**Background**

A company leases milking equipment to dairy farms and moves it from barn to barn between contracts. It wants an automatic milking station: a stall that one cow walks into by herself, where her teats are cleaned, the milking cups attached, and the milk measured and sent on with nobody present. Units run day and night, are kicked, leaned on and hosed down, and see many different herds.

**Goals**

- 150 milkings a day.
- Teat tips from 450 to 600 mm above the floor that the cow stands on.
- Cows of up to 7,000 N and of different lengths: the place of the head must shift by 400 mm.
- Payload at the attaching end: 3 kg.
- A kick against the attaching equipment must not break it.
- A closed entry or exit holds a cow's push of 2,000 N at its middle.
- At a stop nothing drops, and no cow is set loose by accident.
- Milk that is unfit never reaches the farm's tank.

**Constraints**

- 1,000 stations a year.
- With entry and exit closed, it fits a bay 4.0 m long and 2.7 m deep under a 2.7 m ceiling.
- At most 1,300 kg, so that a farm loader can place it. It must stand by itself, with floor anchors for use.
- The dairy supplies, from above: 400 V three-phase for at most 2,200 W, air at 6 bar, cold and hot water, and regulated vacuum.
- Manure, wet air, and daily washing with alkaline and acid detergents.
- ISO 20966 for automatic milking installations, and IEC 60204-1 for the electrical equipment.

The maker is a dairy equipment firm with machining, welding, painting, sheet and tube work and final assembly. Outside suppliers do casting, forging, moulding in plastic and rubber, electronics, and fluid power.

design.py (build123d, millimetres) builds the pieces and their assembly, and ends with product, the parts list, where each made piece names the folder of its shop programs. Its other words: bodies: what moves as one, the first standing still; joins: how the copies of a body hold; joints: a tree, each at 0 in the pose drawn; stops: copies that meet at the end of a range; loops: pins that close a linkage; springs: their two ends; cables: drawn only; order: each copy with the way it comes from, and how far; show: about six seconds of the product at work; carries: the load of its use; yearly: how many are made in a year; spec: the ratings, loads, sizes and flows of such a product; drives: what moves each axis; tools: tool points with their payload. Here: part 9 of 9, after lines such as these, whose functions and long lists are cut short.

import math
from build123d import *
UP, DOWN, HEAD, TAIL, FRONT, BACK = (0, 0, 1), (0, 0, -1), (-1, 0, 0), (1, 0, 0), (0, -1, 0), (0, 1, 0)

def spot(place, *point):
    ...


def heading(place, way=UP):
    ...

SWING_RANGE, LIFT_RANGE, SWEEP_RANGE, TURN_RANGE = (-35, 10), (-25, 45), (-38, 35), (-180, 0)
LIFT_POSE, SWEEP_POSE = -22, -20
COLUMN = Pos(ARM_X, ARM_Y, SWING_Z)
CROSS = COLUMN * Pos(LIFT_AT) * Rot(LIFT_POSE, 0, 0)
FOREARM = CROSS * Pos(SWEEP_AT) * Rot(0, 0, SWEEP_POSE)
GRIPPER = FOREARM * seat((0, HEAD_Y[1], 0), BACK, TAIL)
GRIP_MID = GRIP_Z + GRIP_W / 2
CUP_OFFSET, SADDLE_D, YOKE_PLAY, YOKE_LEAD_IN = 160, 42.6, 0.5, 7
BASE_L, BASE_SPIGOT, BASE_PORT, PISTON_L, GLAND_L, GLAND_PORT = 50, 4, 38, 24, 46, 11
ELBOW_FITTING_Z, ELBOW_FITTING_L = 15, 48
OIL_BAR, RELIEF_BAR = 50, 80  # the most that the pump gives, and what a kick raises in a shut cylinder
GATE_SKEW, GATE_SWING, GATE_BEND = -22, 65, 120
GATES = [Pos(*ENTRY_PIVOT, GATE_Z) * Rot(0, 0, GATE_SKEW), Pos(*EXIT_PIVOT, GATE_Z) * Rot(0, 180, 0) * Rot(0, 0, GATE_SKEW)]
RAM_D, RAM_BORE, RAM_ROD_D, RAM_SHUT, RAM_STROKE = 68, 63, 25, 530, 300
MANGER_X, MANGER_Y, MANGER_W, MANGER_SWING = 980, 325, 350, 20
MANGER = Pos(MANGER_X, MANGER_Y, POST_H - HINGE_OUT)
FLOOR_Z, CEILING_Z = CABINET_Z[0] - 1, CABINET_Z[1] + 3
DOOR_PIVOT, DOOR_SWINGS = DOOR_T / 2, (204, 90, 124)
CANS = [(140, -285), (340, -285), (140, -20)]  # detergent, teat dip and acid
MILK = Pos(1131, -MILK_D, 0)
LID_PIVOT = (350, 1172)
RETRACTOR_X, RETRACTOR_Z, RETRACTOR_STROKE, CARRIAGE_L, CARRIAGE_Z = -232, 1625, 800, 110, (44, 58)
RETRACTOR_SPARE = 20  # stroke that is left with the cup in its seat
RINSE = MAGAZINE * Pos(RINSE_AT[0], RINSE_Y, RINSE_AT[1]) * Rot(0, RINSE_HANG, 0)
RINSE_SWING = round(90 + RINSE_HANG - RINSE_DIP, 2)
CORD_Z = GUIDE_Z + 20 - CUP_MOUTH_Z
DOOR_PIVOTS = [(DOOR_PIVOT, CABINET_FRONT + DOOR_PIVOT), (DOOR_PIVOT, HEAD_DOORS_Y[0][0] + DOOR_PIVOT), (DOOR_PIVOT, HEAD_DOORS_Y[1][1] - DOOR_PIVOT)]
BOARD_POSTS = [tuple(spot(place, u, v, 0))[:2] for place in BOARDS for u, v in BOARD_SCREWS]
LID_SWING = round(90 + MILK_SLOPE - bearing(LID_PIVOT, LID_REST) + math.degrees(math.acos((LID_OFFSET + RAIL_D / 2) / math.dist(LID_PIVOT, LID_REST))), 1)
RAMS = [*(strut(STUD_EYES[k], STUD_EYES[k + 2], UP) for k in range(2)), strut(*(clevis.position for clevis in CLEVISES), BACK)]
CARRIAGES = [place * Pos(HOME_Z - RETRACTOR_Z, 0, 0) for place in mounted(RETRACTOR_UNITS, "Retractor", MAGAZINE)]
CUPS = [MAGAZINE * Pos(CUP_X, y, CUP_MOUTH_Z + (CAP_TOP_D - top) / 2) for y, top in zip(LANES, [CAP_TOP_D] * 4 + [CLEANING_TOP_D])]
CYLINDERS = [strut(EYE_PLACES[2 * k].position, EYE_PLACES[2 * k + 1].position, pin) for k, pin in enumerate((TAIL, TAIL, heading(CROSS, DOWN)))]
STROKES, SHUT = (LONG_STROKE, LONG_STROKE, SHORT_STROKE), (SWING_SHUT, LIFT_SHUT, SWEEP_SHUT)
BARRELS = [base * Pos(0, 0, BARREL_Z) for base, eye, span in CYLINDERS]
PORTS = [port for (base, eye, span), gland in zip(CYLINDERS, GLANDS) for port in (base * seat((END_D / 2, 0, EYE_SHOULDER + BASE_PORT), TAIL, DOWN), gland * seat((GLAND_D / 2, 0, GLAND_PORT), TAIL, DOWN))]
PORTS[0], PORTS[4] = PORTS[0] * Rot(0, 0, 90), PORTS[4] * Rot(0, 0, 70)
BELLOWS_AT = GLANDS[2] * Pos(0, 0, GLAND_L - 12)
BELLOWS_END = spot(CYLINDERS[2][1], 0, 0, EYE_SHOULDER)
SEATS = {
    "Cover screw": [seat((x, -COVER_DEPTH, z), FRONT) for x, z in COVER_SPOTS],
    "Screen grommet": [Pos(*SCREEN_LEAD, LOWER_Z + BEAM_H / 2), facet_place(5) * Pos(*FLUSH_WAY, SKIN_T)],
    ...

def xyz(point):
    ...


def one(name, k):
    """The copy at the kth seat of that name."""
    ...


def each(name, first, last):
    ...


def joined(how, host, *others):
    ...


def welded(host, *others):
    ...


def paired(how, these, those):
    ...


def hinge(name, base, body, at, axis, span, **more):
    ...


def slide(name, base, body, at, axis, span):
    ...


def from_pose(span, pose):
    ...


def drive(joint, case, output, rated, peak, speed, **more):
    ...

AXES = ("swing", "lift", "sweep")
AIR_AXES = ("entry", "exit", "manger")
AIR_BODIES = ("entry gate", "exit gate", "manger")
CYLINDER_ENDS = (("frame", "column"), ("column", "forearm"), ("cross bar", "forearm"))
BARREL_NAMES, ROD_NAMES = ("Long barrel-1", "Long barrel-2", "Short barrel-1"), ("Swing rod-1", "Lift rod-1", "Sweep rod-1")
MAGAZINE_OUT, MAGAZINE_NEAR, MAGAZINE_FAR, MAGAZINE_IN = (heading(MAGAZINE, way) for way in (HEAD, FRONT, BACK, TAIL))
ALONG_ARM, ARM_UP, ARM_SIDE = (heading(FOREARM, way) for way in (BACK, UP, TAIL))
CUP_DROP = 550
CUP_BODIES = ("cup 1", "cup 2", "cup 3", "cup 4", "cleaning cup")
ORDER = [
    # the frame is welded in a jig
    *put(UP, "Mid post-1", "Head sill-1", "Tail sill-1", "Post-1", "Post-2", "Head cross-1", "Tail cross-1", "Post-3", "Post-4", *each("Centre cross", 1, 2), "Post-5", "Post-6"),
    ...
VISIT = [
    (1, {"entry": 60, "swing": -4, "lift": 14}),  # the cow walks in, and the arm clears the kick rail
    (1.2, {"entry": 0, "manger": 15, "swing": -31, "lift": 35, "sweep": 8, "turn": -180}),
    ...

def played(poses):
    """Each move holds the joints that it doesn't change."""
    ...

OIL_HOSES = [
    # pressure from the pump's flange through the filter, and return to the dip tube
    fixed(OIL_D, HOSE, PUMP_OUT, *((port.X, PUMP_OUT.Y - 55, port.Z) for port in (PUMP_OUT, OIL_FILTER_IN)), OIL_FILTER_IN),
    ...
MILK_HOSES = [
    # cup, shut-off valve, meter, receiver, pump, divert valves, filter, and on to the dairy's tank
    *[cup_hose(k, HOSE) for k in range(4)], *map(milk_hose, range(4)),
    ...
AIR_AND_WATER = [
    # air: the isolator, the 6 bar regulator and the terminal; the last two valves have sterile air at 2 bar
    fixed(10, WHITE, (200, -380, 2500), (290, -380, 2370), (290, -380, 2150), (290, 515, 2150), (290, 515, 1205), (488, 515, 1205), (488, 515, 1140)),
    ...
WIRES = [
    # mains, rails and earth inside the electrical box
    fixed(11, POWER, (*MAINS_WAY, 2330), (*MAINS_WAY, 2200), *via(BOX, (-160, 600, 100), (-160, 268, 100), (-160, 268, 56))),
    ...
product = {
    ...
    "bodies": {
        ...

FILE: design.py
        "exit gate": [*each("Gate rail", 3, 4), *each("Gate bow", 3, 4), "Gate upright-2", *each("Corner upright", 3, 4), *each("Inner bar", 6, 10),
            *each("Outer bar", 6, 10), *each("Knuckle", 3, 4), *each("Hinge bush", 5, 8), "Hinge plate-15", "Ram stud-4", "Ram washer-4", "Ram screw-4",
            *each("Rail cap", 3, 4), *each("Hinge stub", 3, 4)],
        "manger": [*each("Knuckle", 5, 6), *each("Hinge bush", 9, 12), "Hinge plate-16", "Hinge plate-18", "Ram sleeve-2", "Clevis bolt-2", one("Clevis nut", 2), *each("Manger tube", 1, 2),
            *each("Tube plug", 1, 2), "Manger pan-1", "Manger tie-1", *each("Trough side", 1, 2), "Trough lip-1", *each("Lip cap", 1, 2), *each("Trough rim", 1, 2),
            "Feed spigot-1", "Feed cuff-2", "Feed clip-2"],
        "entry ram": ["Ram-1"],
        "exit ram": ["Ram-2"],
        "manger ram": ["Ram-3"],
        "entry rod": ["Ram rod-1"],
        "exit rod": ["Ram rod-2"],
        "manger rod": ["Ram rod-3"],
        "service door": ["Service door-1", *each("Service door end", 1, 2), "Door strike-1", "Handle-1", *each("Handle screw", 1, 2)],
        "wide door": ["Wide door-1", *each("Wide door end", 1, 2), "Door strike-2", "Hatch-1", *each("Hatch screw", 1, 4), *each("Hatch nut", 1, 4),
            *each("Handle", 2, 3), *each("Handle screw", 3, 6)],
        "narrow door": ["Narrow door-1", *each("Narrow door end", 1, 2), "Door strike-3", "Handle-4", *each("Handle screw", 7, 8)],
        "column": [*each("Hose union", 1, 2), *each("Pivot bush", 3, 4), "Pivot bar-1", *each("Stub pin", 1, 2), *each("Pin screw", 1, 2), "Joint sensor-2",
            "Sensor magnet-1", "Column doubler-1", *each("Sensor screw", 3, 4), "Column cap-1", "Column-1", "Cylinder bracket-1", *each("Eye lug", 3, 6), "Elbow plate-1",
            *each("Elbow cheek", 1, 2), "Elbow tab-1", "Union plate-1", "Elbow cover-1", *each("Elbow screw", 1, 3), *each("Eye ball", 2, 3), *each("Eye bolt", 2, 3),
            *each("Eye nut", 2, 3), *each("Cap grommet", 1, 4), *each("Elbow grommet", 1, 2)],
        "milk lid": ["Milk lid-1", *each("Lid end", 1, 2)],
        "rinse frame": ["Nipple-6", "Rinse frame-1", "Rinse shield-1", "Rinse manifold-1", "Manifold wall-1", "Short manifold-1", *each("Tube nipple", 1, 5),
            *each("Rinse nozzle", 1, 5), "Gear shaft-2", "Drive hub-1", "Hub screw-2", "Pivot bush-7"],
        "carriage 1": ["Carriage-1", "Roller fork-1", "Hose keeper-1", *each("Fork screw", 1, 2), "Hose roller-1", "Roller sleeve-1", one("Axle nut", 1), "Roller axle-1"],
        "carriage 2": ["Carriage-2", "Roller fork-2", "Hose keeper-2", *each("Fork screw", 3, 4), "Hose roller-2", "Roller sleeve-2", one("Axle nut", 2), "Roller axle-2"],
        "carriage 3": ["Carriage-3", "Roller fork-3", "Hose keeper-3", *each("Fork screw", 5, 6), "Hose roller-3", "Roller sleeve-3", one("Axle nut", 3), "Roller axle-3"],
        "carriage 4": ["Carriage-4", "Roller fork-4", "Hose keeper-4", *each("Fork screw", 7, 8), "Hose roller-4", "Roller sleeve-4", one("Axle nut", 4), "Roller axle-4"],
        "carriage 5": ["Carriage-5", "Roller fork-5", "Hose keeper-5", *each("Fork screw", 9, 10), "Hose roller-5", "Roller sleeve-5", one("Axle nut", 5), "Roller axle-5"],
        "cup 1": ["Cup shell-1", "Cup pad-1", "Liner-1", "Cup cap-1", "Cap seal-1", "Tail piece-1", "Spout-1"],
        "cup 2": ["Cup shell-2", "Cup pad-2", "Liner-2", "Cup cap-2", "Cap seal-2", "Tail piece-2", "Spout-2"],
        "cup 3": ["Cup shell-3", "Cup pad-3", "Liner-3", "Cup cap-3", "Cap seal-3", "Tail piece-3", "Spout-3"],
        "cup 4": ["Cup shell-4", "Cup pad-4", "Liner-4", "Cup cap-4", "Cap seal-4", "Tail piece-4", "Spout-4"],
        "cleaning cup": ["Cup pad-5", "Water spout-1", "Cleaning cup-1", "Swirl sleeve-1", "Cup lip-1", "Tail piece-5"],
        "cross bar": [*each("Pivot bush", 5, 6), "Pivot bar-2", *each("Stub pin", 3, 4), *each("Pin screw", 3, 4), "Joint sensor-3", "Sensor magnet-2",
            *each("Sensor screw", 5, 6), *each("Sweep fork", 1, 2), "Eye ball-5", "Fork bolt-1", one("Eye nut", 6), *each("Eye spacer", 1, 2),
            *each("Hose bracket", 3, 4), *each("Cap grommet", 7, 8)],
        "forearm": ["Sweep pin-1", "Pin screw-5", "Sensor magnet-3", "Wrist housing-1", *each("Eye lug", 7, 10), "Forearm hub-1", "Hub flange-1", "Tube flange-1",
            *each("Flange screw", 1, 6), "Forearm-1", "Lead bush-1", "Neck-1", "Head-1", *each("Neck screw", 1, 2), "Head lid-1", "Lead grommet-1",
            *each("Head screw", 1, 5), "Guide stud-1", "Hose guide-1", "Spray nozzle-1", "Optics bracket-1", "Camera-1", *each("Laser", 1, 2), "Hood gasket-1",
            *each("Hood spacer", 1, 2), "Camera hood-1", "Pane-1", *each("Hood screw", 1, 2), "Gear motor-1", *each("Gripper drive screw", 1, 2), "Eye ball-4",
            "Eye ball-6", *each("Eye bolt", 4, 5), *each("Eye nut", 4, 5), *each("Wrist bush", 1, 2), *each("Wrist screw", 1, 4), "Wrist keeper-1", "Head grommet-1", "Lead clip-1", one("Clip screw", 1)],
        "gripper": ["Gear shaft-1", "Wrist hub-1", "Hub screw-1", "Gripper bracket-1", "Gripper bridge-1", "Gripper grommet-1", "Gripper end-1", "Yoke-1", *each("Yoke screw", 1, 4), "Magnet-1", one("Magnet screw", 1)],
        "swing barrel": ["Cylinder base-1", "Long barrel-1", "Gland-1", "Rod seal-1", "Barrel seal-1", "Wiper-1", "Guide ring-1", *each("Port elbow", 1, 2), "Eye-1"],
        "lift barrel": ["Cylinder base-2", "Long barrel-2", "Gland-2", "Rod seal-2", "Barrel seal-2", "Wiper-2", "Guide ring-2", *each("Port elbow", 3, 4), "Eye-3",
            "Lift pipe-1", "Hose end-1", "Pipe strap-1"],
        "sweep barrel": ["Cylinder base-3", "Short barrel-1", "Barrel guard-1", "Gland-3", "Rod seal-3", "Barrel seal-3", "Wiper-3", "Guide ring-3", *each("Port elbow", 5, 6), "Eye-5"],
        "swing rod": ["Swing rod-1", "Piston-1", "Piston seal-1", "Piston washer-1", "Piston screw-1", "Eye-2"],
        "lift rod": ["Lift rod-1", "Piston-2", "Piston seal-2", "Piston washer-2", "Piston screw-2", "Eye-4"],
        "sweep rod": ["Sweep rod-1", "Piston-3", "Piston seal-3", "Piston washer-3", "Piston screw-3", "Eye-6"],
    },
    "joins": [
        # stall frame, TIG
        *welded("Deck-1", "Centre tie-1", "Head slant-1", "Tail slant-1", "Long rib-1", "Long rib-2", "Long rib-3", "Long rib-4", "Long rib-5", "Long rib-6",
            "Long rib-7", "Middle rib-1", "Middle rib-2", "Middle rib-3", "Middle rib-4", "Middle rib-5", "Middle rib-6", "Middle rib-7", "Middle rib-8", "Short rib-1",
            "Short rib-2", "Short rib-3", "Drain pan-1", "Kick rail-1", "Side wall-1"),

        *welded("Post-5", "Centre cross-1", "Centre tie-1", "Head slant-1", "Centre top cross-1", "Panel bar-1", "Panel bar-2", "Panel bar-3", "Panel bar-4",
            "Panel bar-5", "Panel rail-1", "Hinge plate-5", "Hinge plate-6", "Hinge plate-7", "Hinge plate-8", "Ram bracket-1", *each("Hinge gusset", 3, 4), "Fence bracket-1"),
        *welded("Post-6", "Centre cross-2", "Centre tie-1", "Tail slant-1", "Centre top cross-2", "Panel bar-1", "Panel bar-2", "Panel bar-3", "Panel bar-4",
            "Panel bar-5", "Panel rail-1", "Hinge plate-1", "Hinge plate-2", "Hinge plate-3", "Hinge plate-4", "Ram bracket-1", *each("Hinge gusset", 1, 2), "Fence bracket-2"),
        *paired("weld", each("Hinge gusset", 1, 4), [f"Hinge plate-{k}" for k in (1, 3, 5, 7)]),
        *welded("Mid post-1", "Head sill-1", "Tail sill-1", "Centre cross-1", "Top beam-1", "Head rail-1", "Tail rail-1", "Kick rail-1", "Wash pipe-1", "Side wall-1",
            "Gusset-1", "Upper wall-1", "Head channel-1", "Head channel-2", "Tail channel-1", "Tail channel-2"),
        *welded("Top beam-1", "Post-1", "Post-2", "Head top cross-1", "Tail top cross-1", "Centre top cross-1", "Centre top cross-2", "Manger beam-1", "Arm beam-1",
            "Arm beam-2", "Magazine beam-1", "Outrigger-1", "Outrigger-2", "Upper wall-1"),
        *welded("Tail channel-2", "Post-2", "Gusset-1", "Cover stud-9", "Cover stud-10", "Cover stud-11", "Cover stud-12", "Cover stud-13", "Cover stud-14",
            "Cover stud-15", "Cover stud-16", "Screen bracket-1", "Sponge bracket-1"),
        *welded("Post-2", "Tail sill-1", "Tail cross-1", "Tail rail-1", "Kick rail-1", "Tail channel-1", "Screen wing-1", "Sponge bracket-1", "Rear hood-1",
            "Rear plate-1", "Rear rail-1", "Anchor plate-1"),
        *welded("Post-1", "Head sill-1", "Head cross-1", "Head rail-1", "Side wall-1", "Upper wall-1", "Head channel-1", "Head channel-2", "Cabinet wall-1",
            "Cabinet side-1", "Manger stop-1"),
        *welded("Cabinet floor-1", "Cabinet wall-1", "Cabinet side-1", "Cabinet upright-1", "Cabinet upright-2", "Cabinet upright-3", "Cabinet leg-1", "Cabinet leg-2",
            "Cabinet leg-3", "Cabinet leg-4"),
        *welded("Post-4", "Tail cross-1", "Tail slant-1", "Tail top cross-1", "Rear hood-1", "Rear plate-1", "Tail guard-1", "Rear rail-1", "Anchor plate-2", *each("Entry stop", 1, 2)),
        *welded("Cabinet wall-1", "Post-3", "Cabinet roof-1", "Box stud-1", "Box stud-2", "Box stud-3", "Box stud-4"),
        *welded("Head channel-1", "Upper wall-1", "Cover stud-1", "Cover stud-2", "Cover stud-3", "Cover stud-4", "Antenna plate-1"),
        *welded("Manger beam-1", "Head slant-2", "Hinge plate-9", "Hinge plate-10", "Hinge plate-11", "Hinge plate-12"),
        *welded("Tail channel-1", "Cover stud-5", "Cover stud-6", "Cover stud-7", "Cover stud-8"),
        *welded("Cabinet roof-1", "Cabinet side-1", "Cabinet upright-1", "Cabinet upright-2", "Cabinet upright-3"),
        *welded("Post-3", "Head cross-1", "Head slant-1", "Head top cross-1", "Manger stop-1", "Anchor plate-4", *each("Exit stop", 1, 2)),
        *welded("Rear plate-1", "Tail cross-1", "Rear rail-1"),
        *welded("Rear hood-1", "Hood top-1"),
        *welded("Arm beam-1", "Beam sleeve-1", "Beam sleeve-2", "Beam sleeve-3"),
        *welded("Arm beam-2", "Beam sleeve-4", "Beam sleeve-5", "Beam sleeve-6"),
        *welded("Side wall-1", "Head channel-2", "Module stud-1", "Module stud-3"),
        *welded("Head sill-1", "Sill cap-1", "Centre cross-1"),
        *welded("Tail sill-1", "Sill cap-2", "Centre cross-2"),
        *welded("Head slant-2", "Head top cross-1", "Centre top cross-1"),
        *welded("Tail slant-2", "Tail top cross-1", "Centre top cross-2"),
        *welded("Head top cross-1", "Hinge plate-13", "Hinge plate-17"),
        *welded("Tank lid-1", "Centre top cross-1", "Centre top cross-2", "Air conduit-1"),
        *welded("Wash pipe-1", "Pipe cap-1", "Nipple-7"),
        *welded("Head channel-2", "Module stud-2", "Module stud-4"),
        *welded("Ram bracket-1", "Ram stud-1", "Ram stud-2"),
        *welded("Centre tie-1", "Anchor plate-3"),
        *welded("Sponge bracket-1", "Sponge stub-1"),
        *welded("Manure chute-1", "Post-2", "Post-4"),
        *welded("Cabinet side-1", "Analyser panel-1"),
        # drain grate
        *welded("Grate end-1", "Grate bar-1", "Grate bar-2", "Grate bar-3", "Grate bar-4", "Grate bar-5"),
        *welded("Grate end-2", "Grate bar-1", "Grate bar-2", "Grate bar-3", "Grate bar-4", "Grate bar-5"),
        *welded("Grate saddle-1", "Grate bar-1", "Grate bar-2", "Grate bar-3", "Grate bar-4", "Grate bar-5"),
        *welded("Grate saddle-2", "Grate bar-1", "Grate bar-2", "Grate bar-3", "Grate bar-4", "Grate bar-5"),
        *welded("Grate saddle-3", "Grate bar-1", "Grate bar-2", "Grate bar-3", "Grate bar-4", "Grate bar-5"),
        # cover ends
        *welded("Upper tail cover-1", "Cover end-1"),
        *welded("Screen box-1", "Cover end-2"),
        # fascia in three lengths
        *welded("Canopy head fascia-1", "Service fascia-1", "Canopy front fascia-1"),
        *welded("Canopy front fascia-1", "Canopy tail fascia-1"),
        *welded("Corner fascia-1", "Tail fascia-1"),
        *welded("Barn fascia-1", "Entry fascia-1", "Exit fascia-1"),
        # gates and manger
        *welded("Corner upright-1", "Gate bow-1", "Gate bow-2", "Inner bar-1", "Inner bar-2", "Inner bar-3", "Inner bar-4", "Inner bar-5", "Outer bar-1", "Outer bar-2",
            "Outer bar-3", "Outer bar-4", "Outer bar-5"),
        *welded("Corner upright-3", "Gate bow-3", "Gate bow-4", "Inner bar-6", "Inner bar-7", "Inner bar-8", "Inner bar-9", "Inner bar-10", "Outer bar-6", "Outer bar-7",
            "Outer bar-8", "Outer bar-9", "Outer bar-10"),
        *welded("Gate upright-1", "Gate rail-1", "Gate rail-2", "Inner bar-1", "Inner bar-2", "Inner bar-3", "Inner bar-4", "Inner bar-5"),
        *welded("Gate upright-2", "Gate rail-3", "Gate rail-4", "Inner bar-6", "Inner bar-7", "Inner bar-8", "Inner bar-9", "Inner bar-10"),
        *welded("Corner upright-2", "Gate bow-1", "Gate bow-2", "Outer bar-1", "Outer bar-2", "Outer bar-3", "Outer bar-4", "Outer bar-5"),
        *welded("Corner upright-4", "Gate bow-3", "Gate bow-4", "Outer bar-6", "Outer bar-7", "Outer bar-8", "Outer bar-9", "Outer bar-10"),
        *welded("Manger pan-1", "Manger tube-1", "Manger tube-2", "Manger tie-1", "Trough side-1", "Trough side-2", "Feed spigot-1"),
        *welded("Trough lip-1", "Manger pan-1", *each("Trough side", 1, 2), *each("Lip cap", 1, 2)),
        *paired("weld", each("Trough rim", 1, 2), each("Trough side", 1, 2)),
        *welded("Manger tie-1", "Hinge plate-16", "Hinge plate-18", "Manger tube-1", "Manger tube-2"),
        *[join for k in range(1, 5) for join in welded(f"Gate rail-{k}", f"Gate bow-{k}", f"Rail cap-{k}")],
        *[join for k, knuckle in enumerate((1, 2, 4, 3), 1) for join in welded(f"Hinge stub-{k}", f"Rail cap-{k}", f"Knuckle-{knuckle}")],
        *welded("Hinge plate-14", "Gate bow-2", "Ram stud-3"),
        *welded("Hinge plate-15", "Gate bow-3", "Ram stud-4"),
        *welded("Knuckle-5", "Manger tube-1"),
        *welded("Knuckle-6", "Manger tube-2"),
        *paired("press", each("Feed cuff", 1, 2), ["Feed dispenser-1", "Feed spigot-1"]),
        *paired("clamp", each("Feed clip", 1, 2), each("Feed cuff", 1, 2)),
        *joined("crimp", "Manger stop-1", *each("Stop nut", 1, 2)),
        *joined("snap", "Hood top-1", "Spray head-3"),
        # doors
        *welded("Service door-1", "Service door end-1", "Service door end-2"),
        *welded("Service door end-1", "Door strike-1"),
        *welded("Wide door-1", "Wide door end-1", "Wide door end-2"),
        *welded("Wide door end-1", "Door strike-2"),
        *welded("Narrow door-1", "Narrow door end-1", "Narrow door end-2"),
        *welded("Narrow door end-1", "Door strike-3"),
        # oil tank
        *welded("Tank wrap-1", "Tank end-1", "Tank end-2", "Drain boss-1"),
        # milk module; vessels and pipes with gas purging
        *welded("Milk back-1", "Milk head side-1", "Milk tail side-1", "Milk tray-1", "Receiver bracket-1", "Receiver bracket-2", "Trap bracket-1", "Trap bracket-2"),
        *welded("Receiver top-1", *each("Nipple", 1, 4), "Vacuum pipe-1"),
        *welded("Trap top-1", *each("Vacuum pipe", 2, 3)),
        *welded("Milk head side-1", "Milk tray-1", "Meter rail-1"),
        *welded("Milk tail side-1", "Milk tray-1", "Meter rail-1"),
        *welded("Receiver bowl-1", *each("Receiver bracket", 1, 2), "Milk pipe-1"),
        *welded("Receiver leg-1", "Receiver bowl-1", "Milk tray-1"),
        *welded("Trap bowl-1", *each("Trap bracket", 1, 2), "Nipple-5"),
        *welded("Skirt-1", "Skirt band-1", "Middle panel-1", "Panel hook-1", "Panel hook-3"),
        *welded("Middle panel-1", "Panel hook-2", "Panel hook-4"),
        *joined("clamp", "Receiver clamp-1", "Receiver bowl-1", "Receiver top-1"),
        *joined("clamp", "Trap clamp-1", "Trap bowl-1", "Trap top-1"),
        *joined("press", "Milk sleeve-1", "Milk pipe-1", "Milk pump-1"),
        *joined("clamp", "Milk sleeve-1", *each("Milk clip", 1, 2)),
        *joined("press", "Vacuum sleeve-1", *each("Vacuum pipe", 1, 2)),
        *joined("clamp", "Vacuum sleeve-1", *each("Vacuum clip", 1, 2)),
        *joined("snap", "Receiver top-1", "Level probe-1", "Vacuum sensor-1", "Spray head-1"),
        *joined("snap", "Trap top-1", "Spray head-2"),
        *welded("Vacuum pipe-3", "Float valve-1"),
        *welded("Milk lid-1", "Lid end-1", "Lid end-2"),
        # magazine and cups
        *welded("Near wall-1", "Pivot ear-1", "Magazine header-1", "Retractor plate-1", "Magazine roof-1", "Seat plate-1", "Guide plate-1"),
        *welded("Far wall-1", "Magazine header-1", "Retractor plate-1", "Magazine roof-1", "Seat plate-1", "Guide plate-1"),
        *welded("Magazine roof-1", "Magazine header-1", "Retractor plate-1"),
        *welded("Rinse manifold-1", "Nipple-6", "Rinse frame-1", "Manifold wall-1", *each("Rinse nozzle", 1, 4), *each("Tube nipple", 1, 4)),
        *welded("Short manifold-1", "Rinse frame-1", "Manifold wall-1", "Rinse nozzle-5", "Tube nipple-5"),
        *paired("weld", each("Hose keeper", 1, 10), each("Roller fork", 1, 10)),
        *welded("Rinse frame-1", "Rinse shield-1", "Drive hub-1"),
        *welded("Cup shell-1", "Cup pad-1"),
        *welded("Cup shell-2", "Cup pad-2"),
        *welded("Cup shell-3", "Cup pad-3"),
        *welded("Cup shell-4", "Cup pad-4"),
        # arm
        *welded("Support tie-1", "Support cheek-1", "Support cheek-2", "Eye lug-1", "Eye lug-2"),
        *welded("Valve shelf-1", "Support cheek-1", "Support cheek-2"),
        *welded("Column doubler-1", "Column-1"),
        *welded("Cylinder bracket-1", "Column doubler-1", *each("Eye lug", 3, 6)),
        *welded("Elbow plate-1", "Column-1", "Elbow cheek-1", "Elbow cheek-2", "Elbow tab-1"),
        *welded("Column cap-1", "Pivot bar-1", "Column-1"),
        *welded("Elbow tab-1", "Union plate-1"),
        *welded("Pivot bar-2", "Sweep fork-1", "Sweep fork-2"),
        *paired("weld", each("Hose bracket", 1, 5), ["Support cheek-2", "Valve shelf-1", "Pivot bar-2", "Pivot bar-2", "Far wall-1"]),
        *welded("Forearm hub-1", "Hub flange-1"),
        *welded("Forearm-1", "Eye lug-7", "Eye lug-8", "Eye lug-9", "Eye lug-10", "Tube flange-1", "Neck-1"),
        *welded("Head lid-1", "Optics bracket-1"),
        *welded("Gripper bracket-1", "Wrist hub-1", "Gripper bridge-1", "Gripper end-1"),
        *welded("Gripper bridge-1", "Wrist hub-1"),
        # cylinders
        *welded("Short barrel-1", "Cylinder base-3", "Barrel guard-1"),
        *welded("Cylinder base-1", "Long barrel-1"),
        *welded("Cylinder base-2", "Long barrel-2"),
        *paired("press", [*each("Hinge bush", 1, 12)], [f"Knuckle-{k // 2 + 1}" for k in range(12)]),
        *paired("press", [*each("Pivot bush", 1, 7)], [*each("Support cheek", 1, 2), *each("Elbow cheek", 1, 2), *each("Sweep fork", 1, 2), "Rinse frame-1"]),
        *joined("crimp", "Lift pipe-1", "Port elbow-4", "Hose end-1"),
        *joined("clamp", "Pipe strap-1", "Long barrel-2", "Lift pipe-1"),
        *joined("press", "Wrist housing-1", *each("Wrist bush", 1, 2)),
        *welded("Cleaning cup-1", "Swirl sleeve-1"),
        *joined("snap", "Cleaning cup-1", "Cup lip-1"),
        *joined("snap", "Column cap-1", *each("Cap grommet", 1, 4)),
        *paired("snap", each("Cap grommet", 5, 9), each("Hose bracket", 1, 5)),
        *joined("snap", "Union plate-1", *each("Elbow grommet", 1, 2)),
        *paired("snap", ["Head grommet-1", "Gripper grommet-1"], ["Head-1", "Gripper bridge-1"]),
        *paired("press", [*each("Liner", 1, 4)], [*each("Cup shell", 1, 4)]),
        *paired("snap", [*each("Cup cap", 1, 4)], [*each("Liner", 1, 4)]),
        *paired("press", each("Tail piece", 1, 5), [*each("Liner", 1, 4), "Cleaning cup-1"]),
        *paired("press", [*each("Spout", 1, 4), "Water spout-1"], [*each("Cup cap", 1, 4), "Cleaning cup-1"]),
        *joined("glue", "Cleaning cup-1", "Cup pad-5"),
        *paired("press", [*each("Tube plug", 1, 2)], [*each("Manger tube", 1, 2)]),
        *paired("press", [*each("Axle nut", 1, 10)], [*each("Roller fork", 1, 10)]),
        *joined("snap", "Head lid-1", "Lead grommet-1"),
        *joined("press", "Electrical box-1", *each("Standoff", 1, len(BOARD_POSTS))),
        *joined("press", "Cabinet wall-1", *each("Wall nut", 1, len(SEATS["Wall nut"]))),
        *joined("press", "Cabinet floor-1", *each("Catch nut", 1, 6), *each("Door nut", 1, 3)),
        *joined("press", "Cabinet roof-1", *each("Door nut", 4, 6)),
        *joined("press", "Milk tray-1", *each("Tray nut", 1, len(SEATS["Tray nut"]))),
        *joined("press", "Retractor plate-1", *each("Retractor nut", 1, 10)),
        *joined("press", "Far wall-1", *each("Rinse drive nut", 1, 2)),
        *joined("press", "Valve shelf-1", *each("Shelf nut", 1, 6)),
        *joined("snap", "Tank lid-1", "Filler cap-1"),
        *paired("crimp", [*each("Fascia nut", 1, 9)], [*each("Outrigger", 1, 2), *each("Arm beam", 1, 2), "Tail top cross-1", "Tail top cross-1", *each("Centre top cross", 1, 2), "Head top cross-1"]),
        *joined("crimp", "Tail top cross-1", *each("Rump sensor nut", 1, 2)),
        *paired("crimp", [*each("Magazine nut", 1, 4)], 2 * ["Magazine beam-1"] + 2 * ["Arm beam-1"]),
        *joined("crimp", "Tail sill-1", *each("Sill nut", 1, 2)),
        *paired("snap", each("Screen grommet", 1, 2), ["Screen box-1", "Tail fascia-1"]),
        *joined("snap", "Cabinet side-1", "Trunk grommet-1"),
        *joined("snap", "Cabinet floor-1", *each("Plate grommet", 1, 3)),
        *paired("snap", each("Wall grommet", 1, 10), ["Cabinet wall-1", "Cabinet wall-1", "Far wall-1", "Milk tray-1", "Cabinet side-1", "Milk head side-1"] + 4 * ["Cabinet roof-1"]),
        *paired("snap", [*each("Hose grommet", 1, 4)], ["Cabinet side-1", "Milk head side-1", "Milk tail side-1", "Far wall-1"]),
        *paired("glue", ["Box gasket-1", "Tank gasket-1", "Hood gasket-1"], ["Box lid-1", "Tank lid-1", "Head lid-1"]),
        *joined("glue", "Optics bracket-1", "Camera-1", *each("Laser", 1, 2)),
        *joined("glue", "Camera hood-1", "Pane-1"),
        *joined("glue", "Forearm-1", "Lead bush-1"),
        *joined("press", "Sponge stub-1", "Sponge-1"),
        *joined("rests", "Deck-1", "Mat-1"),
        *joined("rests", "Drain pan-1", *each("Grate end", 1, 2)),
        *joined("rests", "Cabinet floor-1", *each("Detergent can", 1, len(CANS))),
    ],
    "joints": [
        # Swing and lift have their whole range only together: the controller keeps the head off the kick rail and the side beam.
        hinge("swing", "frame", "column", COLUMN.position, TAIL, SWING_RANGE),
        hinge("lift", "column", "cross bar", CROSS.position, TAIL, from_pose(LIFT_RANGE, LIFT_POSE)),
        hinge("sweep", "cross bar", "forearm", FOREARM.position, ARM_UP, from_pose(SWEEP_RANGE, SWEEP_POSE)),
        hinge("turn", "forearm", "gripper", GRIPPER.position, ALONG_ARM, TURN_RANGE),
        hinge("swing cylinder", "frame", "swing barrel", CYLINDERS[0][0].position, TAIL, (-30, 30)),
        {"name": "lift cylinder", "type": "ball", "on": "column", "moves": "lift barrel", "at": xyz(CYLINDERS[1][0].position), "axis": xyz(heading(CYLINDERS[1][0])), "range": [-15, 15]},
        hinge("sweep cylinder", "cross bar", "sweep barrel", CYLINDERS[2][0].position, ARM_UP, (-20, 60)),
        *[slide(f"{axis} stroke", f"{axis} barrel", f"{axis} rod", base.position, heading(base), (shut - span, shut + stroke - span)) for axis, (base, eye, span), shut, stroke in zip(AXES, CYLINDERS, SHUT, STROKES)],
        hinge("entry", "frame", "entry gate", GATES[0].position, UP, (0, GATE_SWING)),
        hinge("exit", "frame", "exit gate", GATES[1].position, DOWN, (0, GATE_SWING)),
        hinge("manger", "frame", "manger", MANGER.position, FRONT, (0, MANGER_SWING)),
        *[hinge(f"{axis} ram", "frame", f"{axis} ram", base.position, heading(base, TAIL), (-60, 60)) for axis, (base, eye, span) in zip(AIR_AXES, RAMS)],
        *[slide(f"{axis} stroke", f"{axis} ram", f"{axis} rod", base.position, heading(base), (RAM_SHUT - span, RAM_SHUT + RAM_STROKE - span)) for axis, (base, eye, span) in zip(AIR_AXES, RAMS)],
        hinge("rinse", "frame", "rinse frame", RINSE.position, MAGAZINE_NEAR, (0, RINSE_SWING)),
        *[slide(f"retractor {k}", "frame", f"carriage {k}", place.position, DOWN, (-RETRACTOR_SPARE, RETRACTOR_STROKE - RETRACTOR_SPARE)) for k, place in enumerate(CARRIAGES, 1)],
        # Each hose runs over its retractor's roller, from an anchor on the ledge, so 780 of stroke pays out 1560; the arm carries the cup off to the side, and it stays on the teat by
        # vacuum. Here a cup hangs plumb on a joint of its own, as far as the floor allows
        *[{"name": body, "type": "cord", "on": "frame", "moves": body, "at": xyz(spot(cup, 0, 0, CORD_Z)), "axis": list(DOWN), "range": [0, CUP_DROP]} for body, cup in zip(CUP_BODIES, CUPS)],
        # The doors swing by hand, and a magnet catch holds each shut
        *[hinge(door, "frame", door, (*at, FLOOR_Z), way, (0, swing), holds_by="hand") for door, at, way, swing in zip(("service door", "wide door", "narrow door"), DOOR_PIVOTS, (DOWN, UP, DOWN), DOOR_SWINGS)],
        hinge("milk lid", "frame", "milk lid", spot(MILK, 0, *LID_PIVOT), HEAD, (0, LID_SWING), holds_by="hand"),
    ],
    "stops": [
        {"joint": "entry", "at": 0, "between": ["Gate bow-1", "Gate buffer-1"]},
        {"joint": "exit", "at": 0, "between": ["Gate bow-4", "Gate buffer-3"]},
        {"joint": "manger", "at": 0, "between": ["Manger tube-1", "Manger buffer-1"]},
        {"joint": "milk lid", "at": LID_SWING, "between": ["Milk lid-1", "Head rail-1"]},
    ],
    "loops": [
        *[{"between": [f"{axis} rod", ends[1]], "at": xyz(eye.position), "axis": xyz(heading(eye, TAIL)), **({"type": "ball"} if axis == "lift" else {})} for axis, ends, (base, eye, span) in zip(AXES, CYLINDER_ENDS, CYLINDERS)],
        *[{"between": [f"{axis} rod", body], "at": xyz(eye.position), "axis": xyz(heading(eye, TAIL))} for axis, body, (base, eye, span) in zip(AIR_AXES, AIR_BODIES, RAMS)],
    ],
    "springs": [{"copy": "Bellows-1", "from": ["sweep barrel", xyz(BELLOWS_AT.position)], "to": ["sweep rod", xyz(BELLOWS_END)]}],
    # A shut gate lies on two buffers, which take a push from the barn. Against the cow, its ram's air and rod lock give 1570 + 6000 N on a lever of 152: 1150 N m,
    # or 2580 N in the middle of the leaf, and the lock alone 2040 N. It has no latch: if she forces it, the ram's transmitter reports it, the cups come off and the arm withdraws.
    # The manger's ram holds with 1870 + 6000 N on a lever of 350 or more: 2120 N at the trough's lip. At home the manger lies on two buffers.
    # A retractor's regulator gives it 2 bar (about 40 N in the hose) to draw a cup home, and 0.8 bar (about 10 N) to keep the hose taut while the gripper, which holds 150 N,
    # carries the cup or the cow is milked. Its switch reports the cup home; gripper, rinse frame and exit gate wait for that.
    # Peaks are what the rod side of each cylinder gives at its worst lever: oil at 50 bar, air at 6 bar. The pump gives one axis its full speed at a time.
    "drives": [
        drive("swing", "Long barrel-1", "Piston-1", 650, 740, 30),
        drive("lift", "Long barrel-2", "Piston-2", 250, 400, 40),
        drive("sweep", "Short barrel-1", "Piston-3", 150, 240, 45),
        drive("turn", "Gear motor-1", "Gear shaft-1", 8, 8, 200, brake=True),
        drive("entry", "Ram-1", "Ram rod-1", 235, 235, 30, brake=True),
        drive("exit", "Ram-2", "Ram rod-2", 235, 235, 30, brake=True),
        drive("manger", "Ram-3", "Ram rod-3", 550, 550, 10, brake=True),
        drive("rinse", "Gear motor-2", "Gear shaft-2", 8, 8, 120, brake=True),
        *[drive(f"retractor {k}", f"Retractor-{k}", f"Carriage-{k}", 100, 290, 500) for k in range(1, 6)],
    ],
    "tools": [{"on": "Yoke-1", "at": xyz(spot(GRIPPER, CUP_OFFSET, 0, GRIP_MID)), "payload_kg": 3}],
    # Oil: the manifold's compensator passes what the arm doesn't take back to the tank at 8 bar over the load, and the pump relief ends that at 50 bar:
    # 11 l/min then ask 1.08 kW of the 1.1 kW motor, and 0.17 kW while the arm stands. Pilot-operated checks hold each axis, and shock valves yield to a kick at 80 bar.
    # All the pump's oil passes a 10 um filter before the valves.
    # Milk: a short stroke of the pump fills the sample tube, and the count sets the divert valves before the rest is pumped. Sterile air then blows the line empty
    # from the pump on, to the tank or the drain. After each rinse, wash or rejected milking, air blows cups and hoses out, the pump sends the water to the drain,
    # the line valve shuts the vacuum off and vents, and the drain valve empties receiver, pipe and pump. Venting also frees the trap's ball and lets its duckbill
    # run, and the trap is sprayed only then.
    # The cleaning cup gets water of 38 C with air through six slanted jets, then air alone.
    # Air: a valve that takes a padlock shuts the supply and exhausts the station; its dump valve does so at every stop, and the rod locks then hold by their springs.
    # Rails: 400 V, three phases, comes through the main switch (16 A, 30 mA residual current, padlocked at off) to two contactors with overload relays (oil pump 2.4 A, milk pump
    # 1.5 A, 1.5 mm2) and to the power supply. The box, its lid and the frame each have an earth stud.
    # 24 V, 20 A from the power supply feeds the fuse terminals (5 A), and from them the computer (1 A), the screen (0.8 A), the cow sensor (0.1 A), the safety relay and four bus boards.
    # The computer's CAN lead ends on the same strip, and goes on with 24 V to two gear motors (2.1 A each; their own drives work brake and encoder), the air valve
    # terminal (1 A: gates, manger, their rod locks, five retractors, two divert valves, drain and line valve, three purge valves; it reads the three rams' positions
    # and the five home switches), the dump valve beside it (0.1 A), the antenna, the rump sensor (0.4 A; it tells where along the stall the cow stands) and the cell
    # counter, which works its four pinch valves. The camera has its own Ethernet lead to the computer, which also powers it.
    # The CAN bus has 120 ohms at each end: in the computer, and on the milking board, whose termination jumper alone is closed.
    # Each bus board has six outputs behind its stop socket (3 A each, 5 A in all), two steady outputs (1 A in all) and three inputs on a 5 V rail.
    # Arm board: six valve coils of 0.8 A, three at a time; steady: magnet 0.17 A while it lets go, lasers 0.03 A; inputs: three joint sensors.
    # Milking board: four pulsators of 0.17 A and four shut-off valves of 0.13 A; inputs: level probe, vacuum sensor; four milk meters on CAN.
    # Stall board: both contactors' coils of 0.1 A, dispenser 1.7 A, three dosing pumps of 0.5 A; steady: the wash water trap's vacuum and drain valves of 0.2 A;
    # input: the cow sensor's signal, which tells whether a cow stands against the rear plate.
    # The oil pump runs while a cow is in the stall, and the milk pump from 12 l in the receiver down to 2 l; at 17 l the shut-off valves close.
    # The two never run together: each contactor's coil is fed through the other's break contact. The oil pump pauses for the milk pump while the arm stands,
    # and if the arm has to move, the milk pump stops first.
    # Cleaning board: six water valves of 0.25 A; steady: the mixer's valve of 0.25 A.
    # Both stop buttons lie in both channels of the safety relay. Its contacts open the stop sockets of the arm and stall boards (the other two have a link there) and
    # the supply of the gear motors, air valves and dump valve: pumps stop, checks, brakes and rod locks hold, the sensors read on, and the permanent magnet keeps its cup, as the arm board gives it no current then. Reset is by hand.
    "cables": [*OIL_HOSES, *MILK_HOSES, *AIR_AND_WATER, *WIRES],
    "carries": [{"on": ["Mat-1"], "newtons": 7000}],  # a cow
    # The station stands by itself; in the barn, four M16 anchors through the anchor plates take the cow's pushing, and are not drawn
    # Screws and rod ends of the arm, the gates and the rollers that have no lock nut go in with thread locker, which is not listed as a join
    "order": ORDER,
    "show": played(VISIT),
    "spec": {
        "grams": 1150000,
        "volts": 400,
        "watts": 2200,
        "flows": [
            {"of": "oil", "bar": OIL_BAR, "in": xyz(spot(PORTS[2 * k], ELBOW_FITTING_L - 2, 0, ELBOW_FITTING_Z)), "out": xyz(spot(barrel, 0, 0, BASE_SPIGOT + 3)), "bore": 5}
            for k, barrel in enumerate(BARRELS)
        ],
        "loads": [{"in": name, "bar": RELIEF_BAR} for name in BARREL_NAMES],
    },
}
